**Hand-over after the visit to the gift importer**

The customer supplies a large chain of museum and gift shops. It wants a clockwork tin robot in the style of the early fifties: a boxy figure that walks on two feet and has an easel-like stand at its back. Adults buy it as a collector's piece, and the carton will say so. It lives on shelves and table tops in dry rooms.

What they asked for:
- 100,000 a year.
- About 150 mm tall, to stand level with the rest of the range. The carton pocket is 85 mm wide and 75 mm deep.
- No more than 130 g, because freight is charged by weight.
- One full winding walks it at least 0.35 m in about ten seconds or more on a smooth, level table, without a fall.
- Winding takes at most 8 turns and at most 60 N mm at the key. Many returns of their present toy are keys forced the wrong way; that must do no damage.
- The arms are posed by hand, each by itself, and stay where they are put.
- Face, instrument panel and something electrical-looking on the head must read at arm's length in plain colours, without printing.
- No sheet edge may stand free where a hand grips the body or feet.
- It should last 1,000 windings.

The chain reopens prices every year. Our importer needs 4.80 euro ex works now and 2% less in each of the next two years, so labour per toy matters more to them than tooling.

We have presses, injection moulding, turning, a paint line, cold headers, spring and wire machines, die casting, gear cutting, multi-slides, plating, laser cutting and hand-assembly benches. Outside suppliers cover rubber, castings, printing, standard hardware and heat treatment.

**Design reasoning**

**1. What the walk asks of the spring**

The toy should weigh about 110 g, or 1.08 N. With a crank throw of 1.5 mm, lifting it takes 1.08 × 1.5 = 1.6 N mm at the crank. Other loads are the winding torque, the feet held still during winding, and fingers on the arms.

**2. Put every shaft crosswise and split the body on them**

Two feet that step in turn need a crosswise crankshaft. A key at the back would then need an angle drive, so the key goes on the right side. Arbor and shoulder rod both lie in the body's seam plane, and the body is a front and a back half. A one-piece drawn body would have to be threaded over the 9 mm shoulder spacers and the finished arms. With halves, motor, arms and head are simply laid in.

The key must clear the hanging right arm, whose elbow rivet ends 30.2 mm from the middle. The wing starts at 32 mm and ends at 38 mm. With the elbow bent, the wrist rivet can come under it and reaches 31.0 mm, which leaves 1 mm. A key 3 mm shorter would strike the arm.

**3. Let the arbor guide the legs**

Each leg rides on a crank pin, and its forked top straddles the arbor 14 mm above the crankshaft. A separate hip shaft would do the same with more parts. The sole is 48.5 mm below the pin, so the foot swings 1.5 + 48.5 × 1.5/14 = 6.7 mm either way and lifts 3 mm. The cranks stand 180 degrees apart on squared shaft ends.

The legs are 0.8 mm steel, bent at the ankle to a box whose cut edges meet. An open channel would leave two of them bare over the 6.5 mm between foot and hem. As drawn, the legs clear the 31.5 mm wide hem opening by 0.65 mm a side. But play of 0.1 mm either way at pin and fork moves them by 0.1 + 36.5 × 0.2/14 = 0.6 mm at the hem, and the shafts' end play comes on top. The opening must be widened or the play cut before release.

**4. Size the spring between the walk and the thumb**

The mainspring is 7 × 0.2 mm strip with about 830 mm active. Its rate is 206,000 × 7 × 0.2³/(12 × 830) = 1.16 N mm per radian, or 7.3 N mm a turn. An estimated 6.5 turns give 47 N mm. Strip of 0.25 mm would be 1.95 times as stiff and pass the limit of 60 N mm after 4.2 turns.

| Place | Available, fully wound | Needed |
|---|---|---|
| Crank, geared 1 to 6 | 7.8 N mm before friction | 1.6 N mm plus friction |
| Escape wheel, 1 to 3 further | 2.6 N mm before friction | enough to rock the anchor |

Some two turns will stay unused, because friction adds to the 9.7 N mm that the lift alone takes at the arbor. The other 4.5 turns make 27 crank turns. At 26.8 mm each that is 0.72 m without slip, so half may be lost.

**5. Brake it with an anchor**

Unbraked, the spring would run down in a rush. A 20 mm fan on the escape shaft, at under 9 turns a second, has a tip speed below 0.6 m/s and brakes next to nothing. A 12-tooth star wheel rocking a weighted anchor should hold the cranks under 3 turns a second.

**6. Make the key harmless backward**

The key is screwed on the arbor with M2.5. Winding tightens it; turned backward it should come off before it can force the ratchet. The ratchet is a spring disc whose two pawls drop into windows of the main gear, so it needs no separate click or click spring. The mainspring's outer end loops round both edges of a bridge in the motor case and stays on whichever way the key turns.

**7. Let the easel catch each step**

The heel ends 17 mm behind the seam, and a forward swing leaves only about 10 mm of sole there. The prop, one bent 2 mm wire, touches at two points 65 mm apart. Notches in the backpack stop it at 10 degrees, where its feet are 0.8 mm above the floor and ready to catch the body. Leaning fully on it turns it with 1.1 N × 10 mm = 11 N mm. A spring-steel band round the wire should hold 40 N mm; a loose hinge would swing with every step.

**8. Give each arm its own friction**

A horizontal arm weighs about 1 N mm on its shoulder. A coil spring presses each arm on a washer with about 7 N, which should give 3 N mm. The common rod is square in the body, so one arm cannot drag the other. Elbows and wrists are stiff rivets.

**9. Skin: thin sheet, relief and folded tabs**

The shells are 0.25 mm DC01, lacquered after pressing. Sheet of 0.4 mm would add 0.15 mm over some 21,000 mm², or 25 g, and use up the mass margin. Target, gauges, eyes, nose and mouth are embossed, so that they should read in one colour. The head carries an arched wire coil.

The price rules out screws: tabs come free with the blank and close in a press stroke. The body seam laps by 3 mm, the hem turns in, and each sole's rim is crimped over the foot's flange. The backpack's two notches are turned in too, 0.6 mm deep: cut plain, they would leave 0.25 mm edges bare beside the prop.

**10. Bearings**

The price also decides for plain oiled holes in the 0.5 mm motor plates. The main gear pushes with 47/12 = 3.9 N. With the toy's 1.1 N, all on one crankshaft hole, that is 5/(2 × 0.5) = 5 MPa. A thousand runs of 15 s are only about four hours.

**Making**

- Drawn, trimmed and pierced sheet: body, head, ears, backpack, shoulder cups, feet, soles. Corners are rounded and openings leave room for lacquer.
- Blanked and bent sheet: neck, arms, legs, motor plates, gears, anchor, key wing. Bearing holes and outline of each plate are cut in one stroke, which fixes the shaft distances.
- Spring strip and wire: mainspring, ratchet, prop clip, coil, shoulder springs. The prop is bent from plain wire.
- Cold-headed wire: shafts, rivets, boss, weight, key hub. Collars locate pinions and anchor.
- Zinc die casting: cranks, with hub, disc, pin and washer step in one piece and 1 degree of draft.
- Brass: two hobbed pinions and three sawn sleeves.
- Bought: six M2 and two M3 washers. There are no cables or hoses.

**Assembly**

1. Stake the wheels to their pinions, press them on their shafts, and load the arbor.
2. Set the shafts in the folded plate, close it with the flat plate, and oil.
3. Join feet, legs and soles. Press on the cranks, hang the legs on cranks and arbor, and secure their washers.
4. Close the head round coil, ears and neck. Build both arms on their rod.
5. Rivet the prop's clip to the body back, tab in the motor, and cover both with the backpack.
6. Lay in shoulders and head, close the front, and screw on the key.

The body is not made to be reopened. Only the key can be replaced.

**Check against the brief**

| Target | Verdict |
|---|---|
| About 150 mm tall | Met: 149 mm to the coil's top |
| Pocket 85 × 75 mm | Met: 74.5 mm over key and prop; 66 mm with a foot forward, the prop open and the arms hanging |
| 130 g | To be weighed; estimate 99 to 112 g |
| 0.35 m, about 10 s, no fall | To be tested; estimate 0.45 m in 15 s |
| 8 turns, 60 N mm | By calculation 6.5 turns and 47 N mm; to be tested |
| Key forced backward | To be tested; it unscrews |
| Arms hold their pose | To be tested; about 3 N mm against 1 |
| Relief readable in plain colours | To be judged on painted samples |
| No free edge at body and feet | Met: the seam laps 3 mm, the hem turns in at least 1 mm and the backpack notches 0.6 mm, the ankles are closed and the soles crimped |
| 1,000 windings | To be tested; the strip bears an estimated 1,200 of its 1,400 MPa |
| 4.80 euro, falling | Not costed; parts and labour must be summed before release against 4.80, then 4.70 and 4.61 euro; served by tabs, plain bearings, one-stroke blanks and the one-piece crank |
| 100,000 a year | Press, header and die-casting tools suit it; the bench hours are to be worked out with the cost |

**Weak spots still open**

- The flat legs may bend in a fall from a table. Drop tests must show whether they need a rib.
- The legs can rub on the hem until its opening is widened or their play is cut.
- There is no stop lever, so the feet are held during winding. Unless the importer agrees to that, a lever must block the star wheel.
- The right arm cannot pass the key's shank. We have to ask the importer whether its swing of 326 degrees is enough.
- A key that unscrews can be lost. A spare in the carton is to be costed and offered.

design.py (build123d, millimetres) builds the pieces and their assembly, and ends with product, the parts list, where each made piece names the folder of its shop programs. Its other words: bodies: what moves as one, the first standing still; joins: how the copies of a body hold; joints: a tree, each at 0 in the pose drawn; flexible: thin and springy; stops: copies that meet at the end of a range; loops: pins that close a linkage; couples: gears, screws, belts and cables; followers: pushed along until they touch; springs: their two ends; order: each copy with the way it comes from, and how far; show: about six seconds of the product at work; set: formed after fitting; along: threaded on before the wire is fixed; prop: only held or worked on; pushed: stays until it is moved on; bends: pressed aside as the other moves; in_place: wound, tied or threaded where it sits; yearly: how many are made in a year; spec: the ratings, loads, sizes and flows of such a product; aside: pushed off its place meanwhile; balances: it walks, flies, swims or balances. Part 1 of 2:

FILE: design.py
from math import acos, asin, atan, cos, degrees, pi, radians, sin, tan

from build123d import *


# Clockwork tin "easel-back" robot. Front is -y, the robot's left is +x, and all shafts lie along x.
# Shells are built face up: x across, y the height above the floor, z = 0 the seam.
# Plates, wheels and links are built as seen from the left: x to the rear, y up.

# Tinplate, tabs and slots
TIN = 0.25
UNDER = TIN + 0.03  # a wall with its lacquer: the half that goes inside the lap is this much smaller
LAP = 3
REACH, PUNCH_DEPTH = 12, 1.5  # the dies run on this far past the seam, and the punches past the sheet
TAB_W, TAB_LEG, TAB_R = 2.5, 1.8, 0.1
SLOT_L, SLOT_PLAY = TAB_W + 0.3, 0.2
# A seam tab lies on the other half's lap, with its whole end over a window; it is pushed in and hooks behind the near edge
SEAM_STAND, SEAM_LEG, SEAM_WINDOW = 1.2, 1.3, 1.6
EMBOSS_R = 0.5

# Body
CHEST_W, CHEST_DEPTH, SHOULDER_Z, SHOULDER_R, BODY_EDGE = 44, 16.5, 100, 5, 2.5
TAPER_Z, WAIST_Z, WAIST_W, WAIST_STEP, WAIST_RISE, WAIST_R = 83, 50, 42.8, 1, 1.8, 1.5
HEM_Z, HEM_W, HEM_R, HEM_FRONT, HEM_OPENING = 13.5, 35, 2.4, 12, 31.5
HEM_LIP = 1  # the front's hem turns in only so far, clear of the legs with their play and the seam's
BACK_DEPTH, HEM_BACK = 17.5, 14.5
TARGET_Z, TARGET_D, TARGET_H = 70.5, 21, 0.7
GAUGE_Z, GAUGE_H, DIAL_X, DIAL_D, METER_X, METER = 88, 0.5, 12.5, 11, -8, (12.5, 8)
GROOVE, GROOVE_H = (5.5, 32), 0.4
BODY_TABS = (23, 56, 79)
SHOULDER_TABS = (-16, 16)
# The punch that closes a shoulder tab sinks a dimple in both halves, over a horn that reaches up through the hem
DIMPLE_D, DIMPLE_H, DIMPLE_Y, DIMPLE_SLOPE = 5.5, 0.6, 0.3, 35
KEY_HOLE = 4

# Head
CROWN_Z, CHIN_Z, CROWN_W, CHIN_W, HEAD_DEPTH = 136, 105, 31.5, 27.5, 11.5
CROWN_R, CHIN_R, HEAD_EDGE = 5, 3.5, 3
EYE_X, EYE_Z, EYE_D, EYE_H = 7.3, 125, 8.5, 0.7
NOSE_Z, NOSE, NOSE_H = 117.5, (10, 5.8), 1.1
MOUTH_Z, LIPS, MOUTH, LIPS_H = 113.7, (18, 5.6), (15, 2.6), 0.4
HEAD_TABS = (111, 129.5)
NECK, NECK_R = (23, 16.5), 1
NECK_SEAM, LUG_W, LUG_R, HEAD_LUG = 0.2, 16, 0.15, 1.3  # the halves of head and body close on the neck's lugs
EAR_Z, EAR = 120.5, (11.5, 4, 1.8)  # cups: diameter, height, edge radius
CUP_TAB_W, CAP_LEG, EAR_NOTCH, EAR_SLOT = 2, 1.5, 0.9, (2.4, 0.6)
BOSS_D, BOSS_H, PEG_D, PEEN = 6, 1.2, 2, (3.2, 0.6)
COIL_WIRE, COIL_R, COIL_TURNS, COIL_LEAN = 0.6, 2.4, 32, 19
ARCH_TOP, ARCH_R, ARCH_ANGLE, COIL_HOOK = 27, 19.5, 52, 2.5  # the arch stands on its hooks, under the ears

# Backpack and prop
PACK, PACK_Z, PACK_R, PACK_EDGE = (29, 39, 8.5), 73.5, 2.2, 1.3
PACK_TABS, PACK_TAB = (-15.5, 12), (3, 3)  # a straight punch reaches the lower tabs between crank and arbor
NOTCH_X, NOTCH_W, NOTCH_R, NOTCH_LIP = 10.1, 3.5, 1.2, 0.6  # the lip is the turned-in edge, measured from the outer face
PROP_D, PROP_R, PROP_X, PROP_OUTER, PROP_INNER, PROP_BAR_Z = 2, 3, 32.5, 27, 44, 14
PROP_Z, PROP_LEAN, PROP_OPEN, PROP_GAP = 58.5, 2, 10, 1  # the wire's ends meet in the clip
# Open, the prop's feet are 0.8 above the floor, and catch the robot at each step; the floor drags at the prop with 11 N mm.
# The clip is a dry band of spring steel, curled tighter than the wire by its grip; it holds 40 N mm or more
CLIP_W, CLIP_L, CLIP_T, CLIP_WRAP, CLIP_GRIP = 12, 9, 0.2, 305, 0.1
CLIP_RIVETS = ((-3, 4.5), (3, 4.5))

# Arms
ARM_Z, ARM_T = 90.5, 0.8
SPACER, SPACER_PLAY, CAP = (9, 5.5, 2.7), 0.2, (9, 5, 1.8)
UPPER_L, FORE_L, SHOULDER_D, ELBOW_D, WRIST_D = 20, 20, 13, 8, 8
CLAW_L, CLAW_D, CLAW_GAP = 9.5, 12.5, 5.5
LEFT_ARM, RIGHT_ARM = (17, 4, 4), (20, 0, 0)  # degrees forward: upper arm, forearm, claw
RIVET_D, RIVET_HEAD = 2, (3.8, 0.6)
# The rod is square where it lies in the body, so neither arm drags the other. On each round end a spring presses the arm
# against a washer on the square's end with 7 N, which holds 3 N mm; the body takes none of that force.
# The rod's tips are pinched flat, crosswise, behind the springs' washers
ROD_D, ROD_SQUARE, ROD_R, ROD_TIP, SPACER_HOLE = 2, 2.4, 0.4, 0.8, 3.2
ARM_SPRING_WIRE, ARM_SPRING_D, ARM_SPRING_COILS, ARM_SPRING_FREE, ARM_SPRING_L = 0.5, 4, 3, 4.8, 3.4
WASHER_M2, WASHER_M3 = (2.2, 5, 0.3), (3.2, 7, 0.5)  # ISO 7089

# Feet and legs
FOOT_X, TOE_Y, HEEL_Y, TOE_W, HEEL_W, SOLE_R = 12.5, -30, 17, 22, 19.5, 3.5
PANEL_IN, PANEL_H, FLANGE_IN, HEM_IN, WALL_IN = 1.7, 0.2, 0.6, 1.3, 1.9
FOOT_H, TOE_H, INSTEP_Y, INSTEP_R, SHOE_R = 7, 3.5, -6, 10, 3
FOOT_EDGE, FOOT_DRAFT, FLANGE_R = 1.5, 8, 0.5
SOLE_RIM = 2.2  # the rim's height before it is crimped
LEG_T, LEG_R, FORK_W, ANKLE_W, ANKLE_H, ANKLE_SEAM = 0.8, 0.4, 8, 7, 10, 0.2

# Clockwork. Six and a half turns of the key give 47 N mm. Geared 1 to 6, the cranks swing each foot by 13 mm and lift it by 3;
# the anchor, geared 1 to 3 further, holds them under 3 turns a second. It walks about 0.45 m in 15 s, and stalls
# with some two turns left. It has no stop: the feet are held while it is wound. The key aside
PLAY, END_PLAY = 0.1, 0.4  # holes over their shafts; shafts between the plates
GRIP, CRANK_GRIP = 0.04, 0.06  # knurls and squares over the bores that are pressed on them; knurls aren't drawn
PLATE_T, PLATE_R, PLATE_BEYOND, CASE_W = 0.5, 0.5, 2.5, 16
CASE_FRONT, CASE_REAR, CASE_BOTTOM, CASE_TOP, BRIDGE_W = -8, 12.5, 26.5, 76.5, (14, 8)
CASE_TABS, TANGS, HORN_Y, HORN_Z = (64, 86), (-4, 4), 8, 89
OIL_WINDOWS, OIL_WINDOW = ((-1, 37.5), (9.5, 68)), (8, 13, 2)
ARBOR_Z, ARBOR_D, SEAT, SEAT_R, DISC_SEAT, DISC_SEAT_R = 64, 3, 5, 1, 3.4, 0.3
MODULE, PRESSURE, SHIFT, BACKLASH = 0.5, 20, 0.5, 0.06
MAIN_TEETH, SECOND_TEETH, PINION_TEETH, MAIN_T, WHEEL_T = 48, 24, 8, 0.8, 0.5
PINION_D, PINION_L, STUB_D, STUB_PEEN = 5.3, 3, 4.2, (4.8, 0.25)
STAR_TEETH, STAR_D, STAR_ROOT, ESCAPE_ANGLE = 12, 13, 9.8, -37.5
ANCHOR_DROP, ANCHOR_T, WEIGHT_DROP, WEIGHT = 9, 1, 6, (5, 3)
SHAFT_D, PIVOT_D, PIVOT_L, COLLAR_D, COLLAR_L = 2, 1.5, 1.5, 3, 0.8  # pinions and anchor are pressed up to collars
THROW, CRANK_DISC, CRANK_HUB, DRAFT, CRIMP_L = 1.5, (7, 1.5), 4.4, 1, 2.5
PIN_D, PIN_PEEN, LEAD_IN = 3, (2.7, 0.6), 0.3
CRANK_SEAT, SQUARE, SQUARE_R, SQUARE_L = 2, 1.5, 0.2, 2.5
# Wound solid on its seat, the strip bears 1200 MPa at most, of its 1400. It is drawn run down
SPRING_W, SPRING_T, SPRING_EYE, SPRING_FIRST, SPRING_STEP, SPRING_HALVES, HOOK_R = 7, 0.2, 3.7, 4, 0.26, 32, 0.8
HOOK_PLAY = 0.3  # the spring's outer loop is this much longer than the bridge is wide, and slides onto it
# Pawls and windows are arcs about the arbor, so that a pawl meets only the ends of its window
DISC_D, DISC_T, DISC_GAP, PAWL_AT, PAWL_W, PAWL_L, PAWL_GAP, PAWL_FREE = 20, 0.25, 0.8, 7.2, 1.8, 8.5, 0.6, 3
WINDOWS, WINDOW = 6, (3.2, 2.6)
SLEEVE_D, SLEEVE_WALL, SLEEVE_L = 4, 0.4, 5.6
# The key is screwed on: winding tightens it, and turned backward it comes off. Its wing turns outside the right arm
KEY_X, HUB_D, HUB_L, HUB_CHAMFER, WING_GRIP = 22.5, 4, 13.5, 0.4, 3
KEY_THREAD, KEY_PITCH, THREAD_L, TAP_L, TAP_DRILL_L = 2.5, 0.45, 4, 5, 6  # M2.5
KEY_T, KEY_L, KEY_SPAN, WING_BACK, WING_HOLE = 1, 5, 20, 1, 1.2

# Places that follow from the sizes
SIDE, FRONT, REAR = Plane.YZ.location, Plane.XZ.location, Rot(0, 0, 180) * Plane.XZ.location
FLIP, SIDES = Rot(0, 180, 0), (1, -1)
CRANK_Z = ARBOR_Z - MODULE * (MAIN_TEETH + PINION_TEETH) / 2
ESCAPE_SPAN = MODULE * (SECOND_TEETH + PINION_TEETH) / 2
ESCAPE_Y, ESCAPE_Z = ESCAPE_SPAN * cos(radians(ESCAPE_ANGLE)), CRANK_Z + ESCAPE_SPAN * sin(radians(ESCAPE_ANGLE))
ANCHOR_Z = ESCAPE_Z - ANCHOR_DROP
PLATE_X = CASE_W / 2 + PLATE_T
MAIN_X = CASE_W / 2 - END_PLAY / 2 - SLEEVE_L - MAIN_T
DISC_X = MAIN_X - DISC_GAP - DISC_T
SPRING_X = (DISC_X - CASE_W / 2) / 2
SECOND_X = MAIN_X + 2.5 * MAIN_T
STAR_X = SECOND_X + 5 * WHEEL_T
STUB_L = WHEEL_T + STUB_PEEN[1]
ANCHOR_X = STAR_X + STUB_L - ANCHOR_T
LEG_X = PLATE_X + SLEEVE_L + END_PLAY / 2
WING_X = KEY_X + HUB_L - WING_GRIP
LEG_L = CRANK_Z - THROW  # from the crank pin to the floor
WASHER_X = LEG_X + LEG_T + PLAY
SPACER_X = CHEST_W / 2 + SPACER_PLAY
ROD_X = SPACER_X + SPACER[1]  # the square's end
ARM_X = ROD_X + WASHER_M2[2]
ARM_SPRING_X = ARM_X + ARM_T + ARM_SPRING_L  # its outer end
ROD_CRIMP = ARM_SPRING_X + WASHER_M2[2]
HOOK_Y = EAR[0] / 2 * tan(radians(COIL_LEAN))  # the coil's tails leave at the top of the ears
HEAD_TAPER = degrees(atan((CROWN_W - CHIN_W) / 2 / (CROWN_Z - CHIN_Z)))
CHEST_TAPER = degrees(atan((CHEST_W - WAIST_W) / 2 / (TAPER_Z - WAIST_Z)))
SKIRT_TAPER = degrees(atan((WAIST_W / 2 - WAIST_STEP - HEM_W / 2) / (WAIST_Z - HEM_Z)))
CLIP_R = (PROP_D - CLIP_GRIP) / 2
PROP_Y = BACK_DEPTH + CLIP_T + CLIP_R
NOTCH_BEND = TAB_R + TIN  # the open prop bears on this round edge
PROP_NOTCH = (CLIP_T + CLIP_R - NOTCH_BEND + (PROP_Z - PACK_Z + PACK[1] / 2 - NOTCH_BEND) * tan(radians(PROP_OPEN))
              + (PROP_D / 2 + NOTCH_BEND) / cos(radians(PROP_OPEN)))
LOW = (Align.CENTER, Align.CENTER, Align.MIN)


def polar(r, angle):
    return r * cos(radians(angle)), r * sin(radians(angle))


def both_sides(half):
    """Corners (x, y, radius) of the side toward +x, from the bottom up, and their mirror image."""
    return half + [(-x, y, r) for x, y, r in half[::-1] if x]


def rounded(corners):
    with BuildSketch() as face:
        Polygon(*[(x, y) for x, y, _ in corners], align=None)
        for x, y, r in corners:
            if r:
                fillet(face.vertices().sort_by_distance((x, y, 0))[0], r)
    return face.sketch


def oblong(width, height, r):
    return rounded(both_sides([(width / 2, -height / 2, r), (width / 2, height / 2, r)]))


def disc(d):
    with BuildSketch() as face:
        Circle(d / 2)
    return face.sketch


def grown(sketch, amount):
    with BuildSketch() as face:
        add(sketch)
        if amount:
            offset(amount=amount)
    return face.sketch


def at_height(edges, z):
    return [e for e in edges if abs(e.position_at(0).Z - z) < 1e-4 and abs(e.position_at(0.5).Z - z) < 1e-4]


def in_order(edges):
    return sorted(edges, key=lambda e: tuple(e @ 0.5))


def strip(width, t, radius, points, tip=0):
    """A strip, wide along y, whose middle runs through points (x, z); radius is the inside of its bends."""
    with BuildPart() as part:
        with BuildLine(Plane.XZ) as middle:
            FilletPolyline(*points, radius=radius + t / 2) if len(points) > 2 else Line(*points)
        with BuildSketch(Plane(middle.line @ 0, x_dir=(0, 1, 0), z_dir=middle.line % 0)):
            Rectangle(width, t)
        sweep()
        if tip:
            fillet(part.faces().sort_by_distance((points[-1][0], 0, points[-1][1]))[0].edges().sort_by(SortBy.LENGTH)[:2], tip)
    return part.part


def tab(root, way, toward, stand, folded, t=TIN, width=TAB_W, leg=TAB_LEG):
    """A tab that leaves an edge at root, passes a wall that ends at stand, and is folded flat on it."""
    corner = stand + t / 2
    straight = corner + leg - (2 - pi / 2) * (TAB_R + t / 2)
    points = [(-t, 0), (corner, 0), (corner, leg)] if folded else [(-t, 0), (straight, 0)]
    return Plane(root, x_dir=way, z_dir=toward) * strip(width, t, TAB_R, points, tip=width / 3)


def seam_tab(root, toward, folded):
    return tab(root, (0, 0, -1), toward, SEAM_STAND, folded, leg=SEAM_LEG)


def wire(path, d):
    with BuildPart() as part:
        with BuildSketch(Plane(path @ 0, z_dir=path % 0)):
            Circle(d / 2)
        sweep(path=path)
    return part.part


def window(centre, axis, width, height, r=0):
    """An opening that is punched along axis; width and height lie on the next two axes."""
    ways = [Axis.X.direction, Axis.Y.direction, Axis.Z.direction] * 2
    k = "XYZ".index(axis)
    with BuildSketch() as face:
        RectangleRounded(width, height, r) if r else Rectangle(width, height) if height else Circle(width / 2)
    return Plane(centre, x_dir=ways[k + 1], z_dir=ways[k]), face.sketch


def hole(centre, axis, d):
    return window(centre, axis, d, 0)


def seam_window(x, y, axis):
    size = (SLOT_L, SEAM_WINDOW) if axis == "X" else (SEAM_WINDOW, SLOT_L)
    return window((x, y, SEAM_STAND - SLOT_PLAY / 4 + SEAM_WINDOW / 2), axis, *size)


def pierced(part, openings):
    punches = [Solid.extrude(plane.offset(-PUNCH_DEPTH) * outline.face(), 2 * PUNCH_DEPTH * plane.z_dir) for plane, outline in openings]
    with BuildPart() as piece:
        add(part)
        add(punches, mode=Mode.SUBTRACT)
    return piece.part


def embossed(form, plane, outline, height, inside):
    """Raises or sinks an outline with walls of 45 degrees; inside is 0 for the printed face, TIN for the other."""
    convex, concave = EMBOSS_R + TIN - inside, EMBOSS_R + inside
    shift = inside * tan(pi / 8) * (-1 if height > 0 else 1)
    with BuildPart() as boss:
        extrude(grown(outline, shift), abs(height), taper=45)
        fillet(at_height(boss.edges(), abs(height)), convex if height > 0 else concave)
    with BuildPart() as part:
        add(form)
        add(plane * (boss.part if height > 0 else FLIP * boss.part), mode=Mode.ADD if height > 0 else Mode.SUBTRACT)
        foot = [e for e in part.edges(Select.LAST) if abs(plane.to_local_coords(e @ 0.5).Z) < 1e-4]
        fillet(in_order(foot), concave if height > 0 else convex)
    return part.part


def shell(form, rim):
    """The sheet between the two faces of a drawn form, trimmed at z = rim."""
    with BuildPart() as part:
        add(form(0))
        add(form(TIN), mode=Mode.SUBTRACT)
        split(bisect_by=Plane.XY.offset(rim))
    return part.part


# ---------------------------------------------------------------- body

def body_side(z):
    """Half the body's width at the height z, and the taper of its wall."""
    low, width, taper = (WAIST_Z, WAIST_W, CHEST_TAPER) if z > WAIST_Z + WAIST_RISE / 2 else (HEM_Z, HEM_W, SKIRT_TAPER)
    return width / 2 + (z - low) * tan(radians(taper)), taper


def body_form(depth, hem_depth, under, inside):
    less, crease = under + inside, inside * WAIST_STEP / WAIST_RISE / 2
    chest_z, waist_z, hem_z = WAIST_Z + WAIST_RISE + crease, WAIST_Z + crease, HEM_Z + less
    rows = [(hem_z, hem_depth), (waist_z, depth - WAIST_STEP), (chest_z, depth), (TAPER_Z, depth)]
    with BuildPart() as form:
        for z, deep in rows:
            with BuildSketch(Plane.XZ.offset(-z)):
                half = body_side(z)[0] - less
                add(rounded(both_sides([(half, -REACH, 0), (half, deep - inside, BODY_EDGE - inside)])))
        loft(ruled=True)
        with BuildPart() as chest:
            with BuildSketch(Plane.XY.offset(-REACH)):
                add(rounded(both_sides([(half, TAPER_Z, 0), (CHEST_W / 2 - less, SHOULDER_Z - less, SHOULDER_R - less)])))
            extrude(amount=REACH + depth - inside)
            fillet([e for e in at_height(chest.edges(), depth - inside) if (e @ 0.5).Y > TAPER_Z + 1], BODY_EDGE - inside)
        for z, radius in ((chest_z, WAIST_R + TIN - inside), (waist_z, WAIST_R + inside), (hem_z, HEM_R - inside)):
            fillet([e for e in form.edges() if abs((e @ 0.5).Y - z) < 1e-4 and (e @ 0.5).Z > 1 - REACH], radius)
    return form.part


def body_front_form(inside):
    form, face = body_form(CHEST_DEPTH, HEM_FRONT, 0, inside), CHEST_DEPTH - inside
    form = embossed(form, Plane((0, TARGET_Z, face)), disc(TARGET_D), TARGET_H, inside)
    form = embossed(form, Plane((DIAL_X, GAUGE_Z, face)), disc(DIAL_D), -GAUGE_H, inside)
    form = embossed(form, Plane((METER_X, GAUGE_Z, face)), oblong(*METER, 1.2), -GAUGE_H, inside)
    skirt = form.faces().sort_by_distance((0, (HEM_Z + WAIST_Z) / 2, CHEST_DEPTH))[0]
    return embossed(form, Plane(skirt.center(), x_dir=(1, 0, 0), z_dir=skirt.normal_at()), oblong(*GROOVE, 1.2), -GROOVE_H, inside)


def body_back_form(inside):
    return body_form(BACK_DEPTH, HEM_BACK, UNDER, inside)


def dimpled(form, under, centre):
    """The form with a dimple in each shoulder, at z = centre; under is how far its wall lies inside the body's outline."""
    def with_dimples(inside):
        less, slope = under + inside, tan(radians(DIMPLE_SLOPE))
        floor = DIMPLE_D / 2 - DIMPLE_H / slope + less * tan(radians(DIMPLE_SLOPE / 2))
        with BuildPart() as punch:
            Cone(floor, floor + 2 * DIMPLE_H / slope, 2 * DIMPLE_H, align=LOW)
            fillet(at_height(punch.edges(), 0), EMBOSS_R + less)
        with BuildPart() as part:
            add(form(inside))
            add([Plane((x, SHOULDER_Z - DIMPLE_H - less, centre), z_dir=(0, 1, 0)) * punch.part for x in SHOULDER_TABS], mode=Mode.SUBTRACT)
        return part.part
    return with_dimples


def body_openings(hem_reach):
    """The neck's lugs fit the opening in the shoulders, and the hem is open for the legs."""
    return [window((0, SHOULDER_Z, 0), "Y", NECK[1] + SLOT_PLAY, LUG_W + SLOT_PLAY), window((0, HEM_Z, 0), "Y", 2 * hem_reach, HEM_OPENING)]


def body_front_openings():
    return [*body_openings(HEM_FRONT - HEM_LIP),
            *[window((side * CHEST_W / 2, ARM_Z, 0), "X", ROD_SQUARE + PLAY, ROD_SQUARE + PLAY) for side in SIDES],
            hole((-body_side(ARBOR_Z)[0], ARBOR_Z, 0), "X", KEY_HOLE)]


def body_back_openings():
    """Seen from behind, so the key is toward +x."""
    return [
        *body_openings(HEM_BACK - HEM_R),
        *[window((side * (CHEST_W / 2 - UNDER), ARM_Z, -LAP), "X", ROD_SQUARE + PLAY, 2 * LAP + ROD_SQUARE + PLAY) for side in SIDES],
        window((body_side(ARBOR_Z)[0], ARBOR_Z, -LAP), "X", KEY_HOLE, 2 * LAP + KEY_HOLE, KEY_HOLE / 2 - 0.1),
        *[seam_window(side * body_side(z)[0], z, "X") for side in SIDES for z in BODY_TABS],
        *[seam_window(x, SHOULDER_Z, "Y") for x in SHOULDER_TABS],
        *[window((side * (PLATE_X - PLATE_T / 2), z, BACK_DEPTH), "Z", PLATE_T + SLOT_PLAY, SLOT_L) for side in SIDES for z in CASE_TABS],
        *[window((side * (PACK[0] - TIN) / 2, PACK_Z + z, BACK_DEPTH), "Z", TIN + SLOT_PLAY, PACK_TAB[0] + SLOT_PLAY) for side in SIDES for z in PACK_TABS],
        *[hole((x, PROP_Z + z, BACK_DEPTH), "Z", RIVET_D + PLAY) for x, z in CLIP_RIVETS],
    ]


def make_body_front(folded=True):
    form, sunk = (dimpled(body_front_form, 0, -DIMPLE_Y), DIMPLE_H) if folded else (body_front_form, 0)
    with BuildPart() as part:
        add(pierced(shell(form, 0), body_front_openings()))
        for z in BODY_TABS:
            x, taper = body_side(z)
            inward = polar(1, 180 - taper)
            for side in SIDES:
                add(seam_tab((side * (x - TIN / 2), z, 0), (side * inward[0], inward[1], 0), folded))
        add([seam_tab((x, SHOULDER_Z - sunk - TIN / 2, 0), (0, -1, 0), folded) for x in SHOULDER_TABS])
    return part.part


def make_body_back(folded=True):
    return pierced(shell(dimpled(body_back_form, UNDER, DIMPLE_Y) if folded else body_back_form, -LAP), body_back_openings())


# ---------------------------------------------------------------- head

def head_side(z):
    return CHIN_W / 2 + (z - CHIN_Z) * tan(radians(HEAD_TAPER))


def ear_place(side):
    """On the head's tapered side, x to the rear and z outward."""
    return Pos(side * head_side(EAR_Z), 0, EAR_Z) * Rot(0, side * HEAD_TAPER, 0) * SIDE * Rot(90 - side * 90, 0, 0)


def head_form(under, inside):
    with BuildPart() as form:
        with BuildSketch(Plane.XY.offset(-REACH)):
            add(grown(rounded(both_sides([(CHIN_W / 2, CHIN_Z, CHIN_R), (CROWN_W / 2, CROWN_Z, CROWN_R)])), -under - inside))
        extrude(amount=REACH + HEAD_DEPTH - inside)
        fillet(at_height(form.edges(), HEAD_DEPTH - inside), HEAD_EDGE - inside)
    return form.part


def head_front_form(inside):
    form, face = head_form(UNDER, inside), HEAD_DEPTH - inside
    for side in SIDES:
        form = embossed(form, Plane((side * EYE_X, EYE_Z, face)), disc(EYE_D), EYE_H, inside)
    form = embossed(form, Plane((0, MOUTH_Z, face)), oblong(*LIPS, 1.2), LIPS_H, inside)
    form = embossed(form, Plane((0, MOUTH_Z, face + LIPS_H)), oblong(*MOUTH, 0.9), -LIPS_H, inside)
    with BuildPart() as part:
        add(form)
        with BuildPart() as nose:
            for size, rise, lift, r in ((1, 0, 0, 0.7), (0.2, NOSE_H, 0.32 * NOSE[1], 0.38)):
                with BuildSketch(Plane((0, NOSE_Z + lift, face + rise))):
                    add(rounded(both_sides([(size * NOSE[0] / 2, 0, r), (0, size * NOSE[1], r)])))
            loft(ruled=True)
            fillet(at_height(nose.edges(), face + NOSE_H), EMBOSS_R)
        fillet(in_order(at_height(part.edges(Select.LAST), face)), EMBOSS_R)
    return part.part


def head_back_form(inside):
    return head_form(0, inside)


HEAD_OPENINGS = [hole((0, CROWN_Z, 0), "Y", PEG_D + PLAY), window((0, CHIN_Z, 0), "Y", NECK[1] + SLOT_PLAY, LUG_W + SLOT_PLAY)]  # boss, neck
EAR_TAB_AT = EAR[0] / 2 - TIN * 0.7


def head_front_openings():
    """Under each ear a slot, open at the rim, passes the coil's hook and takes the ear's."""
    return [
        *HEAD_OPENINGS,
        *[window((side * (head_side(EAR_Z) - UNDER), EAR_Z, -LAP), "X", EAR_SLOT[0], 2 * LAP + EAR[0]) for side in SIDES],
        *[seam_window(side * head_side(z), z, "X") for side in SIDES for z in HEAD_TABS],
    ]


def head_back_openings():
    return [
        *HEAD_OPENINGS,
        *[hole((side * head_side(EAR_Z), EAR_Z, HOOK_Y), "X", COIL_WIRE + PLAY) for side in SIDES],
        *[window((side * head_side(EAR_Z), EAR_Z, EAR_TAB_AT), "X", *EAR_SLOT) for side in SIDES],
    ]


def make_head_front():
    return pierced(shell(head_front_form, -LAP), head_front_openings())


def make_head_back(folded=True):
    inward = polar(1, 180 - HEAD_TAPER)
    with BuildPart() as part:
        add(pierced(shell(head_back_form, 0), head_back_openings()))
        for z in HEAD_TABS:
            for side in SIDES:
                add(seam_tab((side * (head_side(z) - TIN / 2), z, 0), (side * inward[0], inward[1], 0), folded))
    return part.part


# Front and rear wall of the neck: its side, and what its lugs pass in head and body; the upper lugs' tips bear on the chin's round edge
CHIN_RISE = (HEAD_EDGE - TIN) * (1 - cos(asin(((NECK[1] - TIN) / 2 + HEAD_LUG - HEAD_DEPTH + HEAD_EDGE) / (HEAD_EDGE - TIN))))
NECK_WALLS = ((-1, UNDER + TIN + CHIN_RISE, TIN), (1, TIN + CHIN_RISE, UNDER + TIN))
NECK_H = CHIN_Z - SHOULDER_Z


def make_neck():
    with BuildPart() as part:
        with BuildSketch():
            RectangleRounded(*NECK, NECK_R + TIN)
            RectangleRounded(NECK[0] - 2 * TIN, NECK[1] - 2 * TIN, NECK_R, mode=Mode.SUBTRACT)
            with Locations((NECK[0] / 2, 0)):
                Rectangle(2, NECK_SEAM, mode=Mode.SUBTRACT)
        extrude(amount=NECK_H)
        for side, head, body in NECK_WALLS:
            for z, way, corner, leg in ((NECK_H, 1, head + TIN / 2, HEAD_LUG), (0, -1, body + TIN / 2, TAB_LEG)):
                place = Plane((0, side * (NECK[1] - TIN) / 2, z), x_dir=(0, 0, way), z_dir=(0, side, 0))
                add(place * strip(LUG_W, TIN, LUG_R, [(-TIN, 0), (corner, 0), (corner, leg)], tip=leg / 2))
    return part.part


def cup_form(size):
    def form(inside):
        d, height, edge = size
        with BuildPart() as part:
            with Locations((0, 0, -REACH)):
                Cylinder(d / 2 - inside, REACH + height - inside, align=LOW)
            fillet(at_height(part.edges(), height - inside), edge - inside)
        return part.part
    return form


def tabbed_cup(size, stands, way, folded, leg=TAB_LEG):
    """Two tabs of one length, toward +x and -x, which pass walls that end at stands; they are folded outward (way 1) or inward (-1)."""
    with BuildPart() as part:
        add(shell(cup_form(size), 0))
        for side, stand in zip(SIDES, stands):
            add(tab((side * (size[0] / 2 - TIN * 0.7), 0, 0), (0, 0, -1), (side * way, 0, 0), stand, folded, width=CUP_TAB_W, leg=leg + stands[0] - stand))
    return part.part


EAR_OPENINGS = [window((0, side * EAR[0] / 2, 0), "Y", 2 * EAR_NOTCH, EAR_NOTCH) for side in SIDES]  # for the coil, on either side of the head
EAR_STANDS = (TIN, UNDER + TIN)
SPACER_OPENINGS = [hole((0, 0, SPACER[1]), "Z", SPACER_HOLE)]


def make_ear(folded=True):
    """Both tabs are folded while the head lies open: the rear one on the head's back, the front one to a hook that the face slides under."""
    return pierced(tabbed_cup(EAR, EAR_STANDS, 1, folded), EAR_OPENINGS)


def peened(d, head, folded):
    """An end of diameter d that is spread to head (diameter, height), or the straight end that it is made from."""
    with BuildPart() as part:
        Cylinder(head[0] / 2, head[1], align=LOW) if folded else Cylinder(d / 2, head[1] * (head[0] / d) ** 2, align=LOW)
    return part.part


def make_crown_boss(folded=True):
    with BuildPart() as part:
        with BuildSketch(Plane.XZ):
            with BuildLine():
                Polyline((0, BOSS_H), (0, -UNDER - TIN), (PEG_D / 2, -UNDER - TIN), (PEG_D / 2, 0), (BOSS_D / 2, 0), (BOSS_D / 2, BOSS_H / 3))
                TangentArc((0, BOSS_H), (BOSS_D / 2, BOSS_H / 3), tangent=(1, 0))
            make_face()
        revolve(axis=Axis.Z)
        add(Pos(0, 0, -UNDER - TIN) * FLIP * peened(PEG_D, PEEN, folded))
    return part.part


def coil_path():
    """Half turns between the outside and the inside of the arch, with a hooked tail at each end; the origin is between the hooks."""
    def on_arch(k):
        x, z = polar(ARCH_R + (-COIL_R if k % 2 else COIL_R), 90 + ARCH_ANGLE * (1 - k / COIL_TURNS))
        return Vector(x, 0, ARCH_TOP - ARCH_R + z)

    def tail(side, start):
        wall, rim = head_side(EAR_Z) + COIL_WIRE / 2 + PLAY, EAR[0] / 2 + 1
        lead, above = start + (0, side * 2 * COIL_WIRE, 0), wall + rim * tan(radians(HEAD_TAPER))
        return [start, lead, (side * above, 0, rim), (side * (wall + PLAY), 0, 0), (side * (wall - COIL_HOOK), 0, 0)]

    with BuildLine() as path:
        FilletPolyline(*tail(-1, on_arch(0))[::-1], radius=1.5 * COIL_WIRE)
        for k in range(2 * COIL_TURNS):
            TangentArc(on_arch(k), on_arch(k + 1), tangent=(0, -1 if k % 2 else 1, 0))
        FilletPolyline(*tail(1, on_arch(2 * COIL_TURNS)), radius=1.5 * COIL_WIRE)
    return path.wire()


def make_coil():
    return wire(coil_path(), COIL_WIRE)


# ---------------------------------------------------------------- backpack and prop

def pack_form(inside):
    """The prop's legs leave by two notches with turned-in edges, whose ends stop it when it is open."""
    with BuildPart() as form:
        with BuildSketch(Plane.XY.offset(-REACH)):
            RectangleRounded(PACK[0] - 2 * inside, PACK[1] - 2 * inside, PACK_R - inside)
        extrude(amount=REACH + PACK[2] - inside)
        fillet(at_height(form.edges(), PACK[2] - inside), PACK_EDGE - inside)
        notch = oblong(NOTCH_W + 2 * inside, 2 * (PROP_NOTCH + inside), NOTCH_R + inside)
        for side in SIDES:
            place = Plane((side * NOTCH_X, -PACK[1] / 2, 0), x_dir=(1, 0, 0), z_dir=(0, 1, 0))
            extrude(place * notch, NOTCH_LIP + TIN - inside, both=True, mode=Mode.SUBTRACT)
        fillet([e for w in form.faces().sort_by(Axis.Y)[0].inner_wires() for e in w.edges()], NOTCH_BEND - inside)
    return form.part


def make_backpack(folded=True):
    with BuildPart() as part:
        add(shell(pack_form, 0))
        for y in PACK_TABS:
            for side in SIDES:
                add(tab((side * (PACK[0] - TIN) / 2, y, 0), (0, 0, -1), (-side, 0, 0), UNDER, folded, width=PACK_TAB[0], leg=PACK_TAB[1]))
    return part.part


def prop_path():
    """One wire from the hinge down to a foot, up to the cross bar, and back likewise."""
    centre = -(PROP_Z - PROP_D / 2) / cos(radians(PROP_LEAN)) + PROP_R
    between = (PROP_INNER - PROP_OUTER) / 2
    out, down = polar(PROP_R / sin(radians(between)), PROP_OUTER + between - 90)
    x, y, bar = PROP_X + out, centre + down, PROP_BAR_Z - PROP_Z
    half = [(PROP_GAP / 2, 0), (x + y * tan(radians(PROP_OUTER)), 0), (x, y), (x + (y - bar) * tan(radians(PROP_INNER)), bar)]
    with BuildLine() as path:
        FilletPolyline(*half, *[(-u, v) for u, v in half[::-1]], radius=PROP_R)
    return path.wire()


def make_prop():
    return wire(prop_path(), PROP_D)


def clip_outline():
    """The flat part, which is riveted to the body's back; the curl begins at y = 0."""
    with BuildSketch() as face:
        add(rounded(both_sides([(CLIP_W / 2, 0, 0), (CLIP_W / 2, CLIP_L, 2)])))
        with Locations(*CLIP_RIVETS):
            Circle((RIVET_D + PLAY) / 2, mode=Mode.SUBTRACT)
    return face.sketch


def make_prop_clip():
    with BuildPart() as part:
        extrude(clip_outline(), CLIP_T)
        with BuildSketch(Plane.XZ):
            Rectangle(CLIP_W, CLIP_T, align=(Align.CENTER, Align.MIN))
        revolve(axis=Axis((0, 0, CLIP_T + CLIP_R), (-1, 0, 0)), revolution_arc=CLIP_WRAP)
    return part.part


# ---------------------------------------------------------------- arms

def make_shoulder_spacer():
    return pierced(shell(cup_form(SPACER), 0), SPACER_OPENINGS)


def make_shoulder_cap(folded=True):
    return tabbed_cup(CAP, (ARM_T, ARM_T), -1, folded, CAP_LEG)


def crimp(d, length, folded):
    """A length of shaft that is pinched flat behind a washer."""
    flat = 0.6 * d
    with BuildPart() as part:
        with BuildSketch():
            SlotOverall(flat + pi * (d**2 - flat**2) / 4 / flat, flat) if folded else Circle(d / 2)
        extrude(amount=length)
    return part.part


def make_shoulder_rod(folded=True):
    with BuildPart() as part:
        Cylinder(ROD_D / 2, 2 * ROD_CRIMP)
        with BuildSketch():
            RectangleRounded(ROD_SQUARE, ROD_SQUARE, ROD_R)
        extrude(amount=ROD_X, both=True)
        with Locations((0, 0, ROD_CRIMP), (0, 0, -ROD_CRIMP - ROD_TIP)):
            add(crimp(ROD_D, ROD_TIP, folded))
    return part.part


def make_shoulder_spring():
    return make_ring(ARM_SPRING_D - 2 * ARM_SPRING_WIRE, ARM_SPRING_D, ARM_SPRING_L)


def link_outline(length, top_d, end_d):
    """Two round ends, at the origin and length below it, and the tangents between them."""
    lean = degrees(asin((top_d - end_d) / 2 / length))
    (a, b), (c, d) = polar(top_d / 2, -lean), polar(end_d / 2, -lean)
    with BuildSketch() as face:
        Circle(top_d / 2)
        with Locations((0, -length)):
            Circle(end_d / 2)
        add(rounded(both_sides([(c, d - length, 0), (a, b, 0)])))
    return face.sketch


def make_upper_arm():
    with BuildPart() as part:
        with BuildSketch():
            add(link_outline(UPPER_L, SHOULDER_D, ELBOW_D))
            with Locations((0, 0), (0, -UPPER_L)):
                Circle((RIVET_D + PLAY) / 2, mode=Mode.SUBTRACT)
            with PolarLocations(CAP[0] / 2 - ARM_T / 2 + 0.1, 2):
                Rectangle(ARM_T, CUP_TAB_W + 0.3, mode=Mode.SUBTRACT)
        extrude(amount=ARM_T)
    return part.part


def make_forearm():
    with BuildPart() as part:
        with BuildSketch():
            add(link_outline(FORE_L, ELBOW_D, WRIST_D))
            with Locations((0, 0), (0, -FORE_L)):
                Circle((RIVET_D + PLAY) / 2, mode=Mode.SUBTRACT)
        extrude(amount=ARM_T)
    return part.part


def make_claw():
    with BuildPart() as part:
        with BuildSketch() as face:
            add(link_outline(CLAW_L, WRIST_D, CLAW_D))
            with Locations((0, -CLAW_L - CLAW_D / 2)):
                SlotCenterToCenter(CLAW_D, CLAW_GAP, rotation=90, mode=Mode.SUBTRACT)
            fillet(face.vertices().sort_by(Axis.Y)[:2], ARM_T)
            Circle((RIVET_D + PLAY) / 2, mode=Mode.SUBTRACT)
        extrude(amount=ARM_T)
    return part.part


def rivet_for(grip, folded):
    with BuildPart() as part:
        Cylinder(RIVET_HEAD[0] / 2, RIVET_HEAD[1], align=LOW)
        fillet(at_height(part.edges(), RIVET_HEAD[1]), 0.4)
        extrude(disc(RIVET_D), -grip)
        add(Pos(0, 0, -grip) * FLIP * peened(RIVET_D, PEEN, folded))
    return part.part


def make_rivet(folded=True):
    """It is peened until the joint turns stiffly."""
    return rivet_for(2 * ARM_T, folded)


def make_clip_rivet(folded=True):
    return rivet_for(TIN + CLIP_T, folded)


def make_ring(bore, outside, thickness):
    with BuildPart() as part:
        Cylinder(outside / 2, thickness, align=LOW)
        Cylinder(bore / 2, thickness, align=LOW, mode=Mode.SUBTRACT)
    return part.part


# ---------------------------------------------------------------- feet and legs

FLANGE_Z = PANEL_H + TIN
FOOT_OPENINGS = [window((0, side * (FORK_W - LEG_T) / 2, FOOT_H), "Z", SLOT_L, LEG_T + SLOT_PLAY) for side in SIDES]


def foot_outline(inset):
    return grown(rounded(both_sides([(TOE_W / 2, TOE_Y, SOLE_R), (HEEL_W / 2, HEEL_Y, SOLE_R)])), -inset)


def foot_form(inside):
    """The shoe on its flange, which runs on to the edge of the die."""
    flange, wall, corner = FLANGE_Z + TIN - inside, WALL_IN + inside, SHOE_R - inside
    with BuildPart() as shoe:
        with BuildSketch(Plane.XY.offset(flange)):
            add(rounded(both_sides([(TOE_W / 2 - wall, TOE_Y + wall, corner), (HEEL_W / 2 - wall, HEEL_Y - wall, corner)])))
        extrude(amount=FOOT_H, taper=FOOT_DRAFT)
        with BuildSketch(Plane.YZ):
            add(rounded([(TOE_Y, -1, 0), (HEEL_Y, -1, 0), (HEEL_Y, FOOT_H - inside, 0), (INSTEP_Y, FOOT_H - inside, INSTEP_R - inside), (TOE_Y, TOE_H - inside, 0)]))
        extrude(amount=TOE_W, both=True, mode=Mode.INTERSECT)
        top = [f for f in shoe.faces() if f.normal_at().Z > 0.9]
        fillet([e for f in top for e in f.edges() if sum(any(e.is_same(o) for o in g.edges()) for g in top) == 1], FOOT_EDGE - inside)
    with BuildPart() as form:
        add(shoe.part)
        with BuildSketch(Plane.XY.offset(flange)):
            add(foot_outline(-REACH))
        extrude(amount=-REACH)
        fillet(form.faces().filter_by(Plane.XY).sort_by(Axis.Z)[1].inner_wires()[0].edges(), FLANGE_R + inside)
    return form.part


def make_foot():
    with BuildPart() as part:
        add(pierced(shell(foot_form, FLANGE_Z), FOOT_OPENINGS))
        extrude(foot_outline(FLANGE_IN), FOOT_H + 1, mode=Mode.INTERSECT)
    return part.part


def sole_tray(inside, height, bend):
    """The sole up to height, with its tread panel; bend is the inside radius at the foot of its rim."""
    with BuildPart() as form:
        with BuildSketch(Plane.XY.offset(PANEL_H + inside)):
            add(foot_outline(inside))
        extrude(amount=height - PANEL_H - inside)
        fillet(at_height(form.edges(), PANEL_H + inside), bend + TIN - inside)
        with BuildSketch(Plane.XY.offset(PANEL_H + inside)):
            add(foot_outline(PANEL_IN))
        extrude(amount=-PANEL_H, taper=65)
    return form.part


def make_sole(folded=True):
    top = FLANGE_Z + 2 * TIN
    with BuildPart() as part:
        if folded:
            add(sole_tray(0, top, TAB_R))
            fillet(at_height(part.edges(), top), TAB_R + TIN)
            with BuildPart(mode=Mode.SUBTRACT) as room:
                add(sole_tray(TIN, top - TIN, TAB_R))
                fillet(at_height(room.edges(), top - TIN), TAB_R)
            extrude(Plane.XY.offset(top) * foot_outline(HEM_IN), -TIN, mode=Mode.SUBTRACT)
        else:
            add(sole_tray(0, SOLE_RIM, FLANGE_R))
            add(sole_tray(TIN, SOLE_RIM, FLANGE_R), mode=Mode.SUBTRACT)
    return part.part


ANKLE_Y, WEB_W = FOOT_H - LEG_L, FORK_W - 2 * (LEG_R + LEG_T)  # the leg's origin is its crank pin
LEG_HOLE, FORK_SLOT, FORK_Y = PIN_D + 1.5 * PLAY, ARBOR_D + 1.5 * PLAY, ARBOR_Z - CRANK_Z
LEG_TAB_AT = LEG_X + LEG_T / 2 - FOOT_X


def leg_outline():
    """The bar, up to the fork that straddles the arbor."""
    top, bottom = FORK_Y + THROW + 3, FORK_Y - THROW - 2.5
    bar = [(WEB_W / 2, ANKLE_Y, 0), (WEB_W / 2, -8, 5), (FORK_W / 2, -3, 5)]
    return rounded(both_sides([*bar, (FORK_W / 2, top, 1), (FORK_SLOT / 2, top, 0.5), (FORK_SLOT / 2, bottom, 1.4)]))


def make_leg(folded=True):
    """The ankle is a closed box, whose cut edges meet on the side toward the other leg."""
    wall, inner, seam = (FORK_W - LEG_T) / 2, 1.5 * LEG_T - ANKLE_W, ANKLE_SEAM / 2
    ankle = [(-seam, inner), (-wall, inner), (-wall, LEG_T / 2), (wall, LEG_T / 2), (wall, inner), (seam, inner)]
    with BuildPart() as part:
        with BuildSketch():
            add(leg_outline())
            Circle(LEG_HOLE / 2, mode=Mode.SUBTRACT)
        extrude(amount=LEG_T)
        add(Pos(0, ANKLE_Y + ANKLE_H / 2) * strip(ANKLE_H, LEG_T, LEG_R, ankle))
        for side in SIDES:
            add(tab((side * wall, ANKLE_Y, LEG_T / 2 - LEG_TAB_AT), (0, -1, 0), (-side, 0, 0), TIN, folded, LEG_T))
    return part.part


# ---------------------------------------------------------------- clockwork

# Plain holes, oiled: steel runs on steel at 5 MPa and 45 mm/s at most, for some 15 s a winding
BEARINGS = [((0, ARBOR_Z), ARBOR_D + PLAY), ((0, CRANK_Z), SHAFT_D + PLAY), ((ESCAPE_Y, ESCAPE_Z), PIVOT_D + PLAY), ((ESCAPE_Y, ANCHOR_Z), PIVOT_D + PLAY)]
BRIDGE_OUT = PLATE_R + PLATE_T / 2
BRIDGES = [(CASE_BOTTOM, -1, BRIDGE_W[0], TANGS), (CASE_TOP, 1, BRIDGE_W[1], (0,))]  # root, way, width, tangs
CASE_BACK = BACK_DEPTH - TIN


def plate_outline(beyond):
    """The rear edge, drawn up to a horn, stands against the body's back; the flat plate reaches beyond the bridges."""
    low, high = CASE_BOTTOM - beyond, CASE_TOP + beyond
    rear = [(CASE_REAR, low, 3), (CASE_REAR, ARBOR_Z - 8, 2), (CASE_BACK, ARBOR_Z - 3, 1), (CASE_BACK, HORN_Z, 1), (CASE_REAR, HORN_Z, 1), (HORN_Y, high, 2)]
    return [(CASE_FRONT, low, 0.8), *rear, (CASE_FRONT, high, 3)]


def plate(beyond, outward, folded):
    with BuildPart() as part:
        with BuildSketch():
            add(rounded(plate_outline(beyond)))
            for centre, d in BEARINGS:
                with Locations(centre):
                    Circle(d / 2, mode=Mode.SUBTRACT)
            with Locations(*OIL_WINDOWS):
                RectangleRounded(*OIL_WINDOW, mode=Mode.SUBTRACT)
        extrude(amount=PLATE_T)
        for z in CASE_TABS:
            add(tab((CASE_BACK, z, PLATE_T / 2), (1, 0, 0), (0, 0, outward), TIN, folded, PLATE_T))
    return part.part


def make_right_plate(folded=True):
    with BuildPart() as part:
        add(plate(0, -1, folded))
        for root, way, width, tangs in BRIDGES:
            place = Plane((0, root, PLATE_T / 2), x_dir=(0, way, 0), z_dir=(0, 0, 1))
            add(place * strip(width, PLATE_T, PLATE_R, [(-PLATE_T, 0), (BRIDGE_OUT, 0), (BRIDGE_OUT, CASE_W + PLATE_T / 2)]))
            for y in tangs:
                add(tab((y, root + way * BRIDGE_OUT, PLATE_T + CASE_W), (0, 0, 1), (0, -way, 0), PLATE_T, folded, PLATE_T))
    return part.part


def make_left_plate(folded=True):
    with BuildPart() as part:
        add(plate(PLATE_BEYOND, 1, folded))
        with BuildSketch():
            with Locations(*[(y, root + way * BRIDGE_OUT) for root, way, _, tangs in BRIDGES for y in tangs]):
                Rectangle(SLOT_L, PLATE_T + SLOT_PLAY)
        extrude(amount=PLATE_T, mode=Mode.SUBTRACT)
    return part.part


ARBOR_CRIMP, SEAT_FROM, SEAT_TO = WASHER_X + WASHER_M3[2], PLAY - CASE_W / 2, MAIN_X - PLAY / 2


def make_arbor(folded=True):
    """The ratchet is pressed on the small square, up to the spring's seat; the main gear runs against that square's end."""
    with BuildPart() as part:
        with Locations((0, 0, -ARBOR_CRIMP)):
            Cylinder(ARBOR_D / 2, 2 * ARBOR_CRIMP, align=LOW)
        with Locations((0, 0, -KEY_X)):
            Cylinder(ARBOR_D / 2, KEY_X - ARBOR_CRIMP - CRIMP_L, align=LOW)
        with Locations((0, 0, -KEY_X - THREAD_L)):
            Cylinder(KEY_THREAD / 2, THREAD_L, align=LOW)
        with Locations((0, 0, ARBOR_CRIMP), (0, 0, -ARBOR_CRIMP - CRIMP_L)):
            add(crimp(ARBOR_D, CRIMP_L, folded))
        for size, radius, start, end in ((SEAT, SEAT_R, SEAT_FROM, DISC_X), (DISC_SEAT, DISC_SEAT_R, DISC_X, SEAT_TO)):
            with BuildSketch(Plane.XY.offset(start)):
                RectangleRounded(size, size, radius)
            extrude(amount=end - start)
    return part.part


def make_key_hub():
    with BuildPart() as part:
        Cylinder(HUB_D / 2, HUB_L, align=LOW)
        chamfer(at_height(part.edges(), HUB_L), HUB_CHAMFER)
        Cylinder(KEY_THREAD / 2, TAP_L, align=LOW, mode=Mode.SUBTRACT)
        Cylinder((KEY_THREAD - KEY_PITCH) / 2, TAP_DRILL_L, align=LOW, mode=Mode.SUBTRACT)
        with Locations((0, 0, HUB_L - WING_GRIP)):
            Box(2 * HUB_D, KEY_T - GRIP, WING_GRIP, align=LOW, mode=Mode.SUBTRACT)
    return part.part


def make_key_wing():
    """It stands in the hub's slot and straddles the hub; y runs outward along the arbor."""
    half, fork = KEY_SPAN / 2, (HUB_D + PLAY) / 2
    lobe = [(fork, 0, 0), (fork, -WING_BACK, 0.5), (half, -WING_BACK, 2.9), (half, KEY_L, 2.9), (3.5, KEY_L, 2)]
    with BuildPart() as part:
        with BuildSketch():
            add(rounded(both_sides([*lobe, (0, KEY_L - 1.2, 2)])))
            with Locations((0, WING_GRIP / 2 + 0.3)):
                Circle(WING_HOLE / 2, mode=Mode.SUBTRACT)
        extrude(amount=KEY_T)
    return part.part


def spring_path():
    """A square eye on the arbor's seat, the spiral, and a loop round both edges of the upper bridge, which holds
    whichever way the key is turned. It is wound counterclockwise."""
    flat, corner = (SEAT + SPRING_T) / 2, SEAT_R + SPRING_T / 2
    hook = HOOK_R + SPRING_T / 2
    ends = [(0, -SPRING_EYE), *[(0, (SPRING_FIRST + k * SPRING_STEP) * (-1) ** k) for k in range(SPRING_HALVES)]]
    under = CASE_TOP + BRIDGE_OUT - ARBOR_Z - hook
    bight = BRIDGE_W[1] / 2 - (HOOK_R**2 - PLATE_T**2 / 4) ** 0.5
    with BuildLine() as path:
        FilletPolyline((flat, 0), (flat, -flat), (-flat, -flat), (-flat, flat), (0, flat), radius=corner)
        FilletPolyline((0, flat), (SPRING_EYE, flat), (SPRING_EYE, 0), radius=SPRING_EYE - flat + corner)
        TangentArc((SPRING_EYE, 0), ends[0], tangent=(0, -1))
        for start, end in zip(ends, [*ends[1:], (0, under)]):
            TangentArc(start, end, tangent=(1 if start[1] > 0 else -1, 0))
        Line((0, under), (bight, under))
        TangentArc((bight, under), (bight, under + 2 * hook), tangent=(1, 0))
        Line((bight, under + 2 * hook), (-bight - HOOK_PLAY, under + 2 * hook))
        TangentArc((-bight - HOOK_PLAY, under + 2 * hook), (-bight - HOOK_PLAY, under), tangent=(-1, 0))
    return path.wire()


def make_mainspring():
    path = spring_path()
    with BuildPart() as part:
        with BuildSketch(Plane(path @ 0, x_dir=(0, 0, 1), z_dir=path % 0)):
            Rectangle(SPRING_W, SPRING_T)
        sweep(path=path)
    return part.part

# Each pawl is sprung against the rear edge of its window, which keeps its tip within the gear's thickness
PAWL_ANGLE = degrees(atan(DISC_GAP / (PAWL_L - WINDOW[0])))
PAWL_ROOT, PAWL_TIP, PAWL_R = -PAWL_L / 2, PAWL_L / 2, 5 * DISC_T


def track(width, start, end):
    """The upper part of a ring on the pawls' circle, from x = start to x = end."""
    with BuildSketch() as face:
        Circle(PAWL_AT + width / 2)
        Circle(PAWL_AT - width / 2, mode=Mode.SUBTRACT)
        with Locations((start, 0)):
            Rectangle(end - start, DISC_D, align=Align.MIN, mode=Mode.INTERSECT)
    return face.sketch


def ratchet_outline():
    """The disc with its square bore and the windows in which the pawls lie."""
    with BuildSketch() as face:
        Circle(DISC_D / 2)
        RectangleRounded(DISC_SEAT - GRIP, DISC_SEAT - GRIP, DISC_SEAT_R, mode=Mode.SUBTRACT)
        with PolarLocations(0, 2):
            add(track(PAWL_W + 2 * PAWL_GAP, PAWL_ROOT - 0.5, PAWL_TIP + PAWL_GAP), mode=Mode.SUBTRACT)
    return face.sketch


def make_ratchet():
    root = Pos(PAWL_ROOT, 0, DISC_T / 2)
    with BuildPart() as pawl:
        add(root * strip(DISC_D, DISC_T, PAWL_R, [(-1, 0), (0, 0), polar(PAWL_L, PAWL_ANGLE)]))
        extrude(root * Rot(0, -PAWL_ANGLE, 0) * Pos(-PAWL_ROOT, 0) * track(PAWL_W, PAWL_ROOT - 1.5, PAWL_TIP + 1), 1, both=True, mode=Mode.INTERSECT)
    with BuildPart() as part:
        extrude(ratchet_outline(), DISC_T)
        with PolarLocations(0, 2):
            add(pawl.part)
    return part.part


def gear_outline(teeth, shift, tip_d=None):
    """Involute teeth, the first one along x."""
    pitch, alpha = MODULE * teeth / 2, radians(PRESSURE)
    base, root = pitch * cos(alpha), pitch + MODULE * (shift - 1.25)
    tip = tip_d / 2 if tip_d else pitch + MODULE * (shift + 1)

    def half(r):
        turn = acos(base / max(r, base))
        return degrees((MODULE * (pi / 2 + 2 * shift * tan(alpha)) - BACKLASH) / 2 / pitch + tan(alpha) - alpha - tan(turn) + turn)

    start, step = max(root, base), 360 / teeth
    with BuildSketch() as face:
        with BuildLine():
            for k in range(teeth):
                for side in SIDES:
                    ThreePointArc(*[polar(r, k * step + side * half(r)) for r in (start, (start + tip) / 2, tip)])
                    if root < start:
                        Line(*[polar(r, k * step + side * half(start)) for r in (root, start)])
                Line(polar(tip, k * step - half(tip)), polar(tip, k * step + half(tip)))
                Line(polar(root, k * step + half(root)), polar(root, (k + 1) * step - half(root)))
        make_face()
    return face.sketch


def stub_outline():
    """The pinion's teeth, turned down; the wheel is keyed on what is left of them."""
    with BuildSketch() as face:
        add(gear_outline(PINION_TEETH, SHIFT, PINION_D))
        Circle(STUB_D / 2, mode=Mode.INTERSECT)
    return face.sketch


def make_main_gear():
    with BuildPart() as part:
        with BuildSketch():
            add(gear_outline(MAIN_TEETH, -SHIFT))
            Circle((ARBOR_D + PLAY) / 2, mode=Mode.SUBTRACT)
            with PolarLocations(0, WINDOWS):
                add(track(WINDOW[1], PAWL_TIP - WINDOW[0], PAWL_TIP), mode=Mode.SUBTRACT)
        extrude(amount=MAIN_T)
    return part.part


def make_pinion(folded=True):
    bore = disc(SHAFT_D - GRIP)
    spread = (disc(STUB_PEEN[0]).area - bore.area) / (stub_outline().area - bore.area)
    with BuildPart() as part:
        extrude(gear_outline(PINION_TEETH, SHIFT, PINION_D), -PINION_L)
        extrude(stub_outline(), WHEEL_T + (0 if folded else STUB_PEEN[1] * spread))
        if folded:
            extrude(Plane.XY.offset(WHEEL_T) * disc(STUB_PEEN[0]), STUB_PEEN[1])
        extrude(bore, PINION_L, both=True, mode=Mode.SUBTRACT)
    return part.part


def make_second_gear():
    with BuildPart() as part:
        with BuildSketch():
            add(gear_outline(SECOND_TEETH, -SHIFT))
            add(stub_outline(), mode=Mode.SUBTRACT)
        extrude(amount=WHEEL_T)
    return part.part


def make_escape_wheel():
    step = 360 / STAR_TEETH
    tooth = [(STAR_ROOT, -9), (STAR_D, -1.3), (STAR_D, 1.3), (STAR_ROOT, 9)]
    with BuildPart() as part:
        with BuildSketch():
            Polygon(*[polar(d / 2, k * step + angle) for k in range(STAR_TEETH) for d, angle in tooth], align=None)
            add(stub_outline(), mode=Mode.SUBTRACT)
        extrude(amount=WHEEL_T)
    return part.part


def make_anchor():
    """Two pallets that span two and a half teeth, and a tail for the weight."""
    half = [(2.2, -WEIGHT_DROP - 2.2, 2), (2.2, -1.8, 1), (5.9, 1.4, 1), (5.9, 3.6, 0.5), (3.6, 4.3, 0.3), (3.5, 1.7, 0.5), (0, 2.3, 2)]
    with BuildPart() as part:
        with BuildSketch():
            add(rounded(both_sides(half)))
            Circle((SHAFT_D - GRIP) / 2, mode=Mode.SUBTRACT)
            with Locations((0, -WEIGHT_DROP)):
                Circle((PEG_D + PLAY / 2) / 2, mode=Mode.SUBTRACT)
        extrude(amount=ANCHOR_T)
    return part.part


def make_weight(folded=True):
    with BuildPart() as part:
        with Locations((0, 0, -WEIGHT[1])):
            Cylinder(WEIGHT[0] / 2, WEIGHT[1], align=LOW)
        fillet(at_height(part.edges(), -WEIGHT[1]), 0.4)
        Cylinder(PEG_D / 2, ANCHOR_T, align=LOW)
        add(Pos(0, 0, ANCHOR_T) * peened(PEG_D, PEEN, folded))
    return part.part


STAFF_L = CASE_W - END_PLAY


def make_staff():
    """Knurled where pinion or anchor sits against the collar; its shoulders stand between the plates."""
    with BuildPart() as part:
        Cylinder(SHAFT_D / 2, STAFF_L)
        chamfer(at_height(part.edges(), -STAFF_L / 2), 0.1)
        Cylinder(PIVOT_D / 2, STAFF_L + 2 * PIVOT_L)
        chamfer([e for side in SIDES for e in at_height(part.edges(), side * (STAFF_L / 2 + PIVOT_L))], 0.2)
        with Locations((0, 0, STAR_X + STUB_L)):
            Cylinder(COLLAR_D / 2, STAFF_L / 2 - STAR_X - STUB_L, align=LOW)
    return part.part


CRANK_X = PLATE_X + PLAY
CRANK_L = LEG_X - PLAY - CRANK_X


def make_crankshaft():
    """Knurled for the pinion, beside its collar. The cranks bear on the round; the square ends only set them opposite each other."""
    with BuildPart() as part:
        Cylinder(SHAFT_D / 2, 2 * (CRANK_X + CRANK_SEAT))
        with Locations((0, 0, SECOND_X + STUB_L)):
            Cylinder(COLLAR_D / 2, COLLAR_L, align=LOW)
        with BuildSketch():
            RectangleRounded(SQUARE, SQUARE, SQUARE_R)
        extrude(amount=CRANK_X + CRANK_SEAT + SQUARE_L, both=True)
    return part.part


def make_crank(folded=True):
    """A disc on a hub, with its pin below the axis. The washer seats on the pin's step, which keeps the leg's end play;
    the tip is spun over it, with a forked anvil behind the disc."""
    hub, journal, bore = CRANK_L - CRANK_DISC[1], LEG_T + 2 * PLAY, (SHAFT_D - GRIP) / 2
    with BuildPart() as part:
        with BuildSketch(Plane.XY.offset(hub)):
            Circle(CRANK_HUB / 2)
        extrude(amount=-hub, taper=DRAFT)
        with BuildSketch(Plane.XY.offset(hub)):
            Circle(CRANK_DISC[0] / 2)
        extrude(amount=CRANK_DISC[1], taper=DRAFT)
        fillet(min(at_height(part.edges(), hub), key=lambda e: e.length), 0.5)
        with BuildSketch():
            RectangleRounded(SQUARE - CRANK_GRIP, SQUARE - CRANK_GRIP, SQUARE_R)
        extrude(amount=CRANK_SEAT + SQUARE_L + 0.2, mode=Mode.SUBTRACT)
        Cylinder(bore, CRANK_SEAT, align=LOW, mode=Mode.SUBTRACT)
        Cone(bore + LEAD_IN, bore, LEAD_IN, align=LOW, mode=Mode.SUBTRACT)
        with Locations((0, -THROW, CRANK_L)):
            Cylinder(PIN_D / 2, journal, align=LOW)
            Cylinder(PEG_D / 2, journal + WASHER_M2[2], align=LOW)
        add(Pos(0, -THROW, CRANK_L + journal + WASHER_M2[2]) * peened(PEG_D, PIN_PEEN, folded))
    return part.part


def make_sleeve():
    return make_ring(SLEEVE_D - 2 * SLEEVE_WALL, SLEEVE_D, SLEEVE_L)


# ---------------------------------------------------------------- assembly

def side_on(x, y, z, angle=0):
    return Pos(x, y, z) * SIDE * Rot(0, 0, angle)


def outward(side, x, y, z, angle=0):
    """z points away from the robot's middle, on its left (1) or right (-1)."""
    return side_on(side * x, y, z, angle) * (Location() if side > 0 else FLIP)


def arm_joints(angles):
    """y and z of shoulder, elbow and wrist."""
    points = [(0, ARM_Z)]
    for length, angle in zip((UPPER_L, FORE_L), angles):
        y, z = polar(length, -90 - angle)
        points.append((points[-1][0] + y, points[-1][1] + z))
    return points


ARMS = ((1, LEFT_ARM), (-1, RIGHT_ARM))
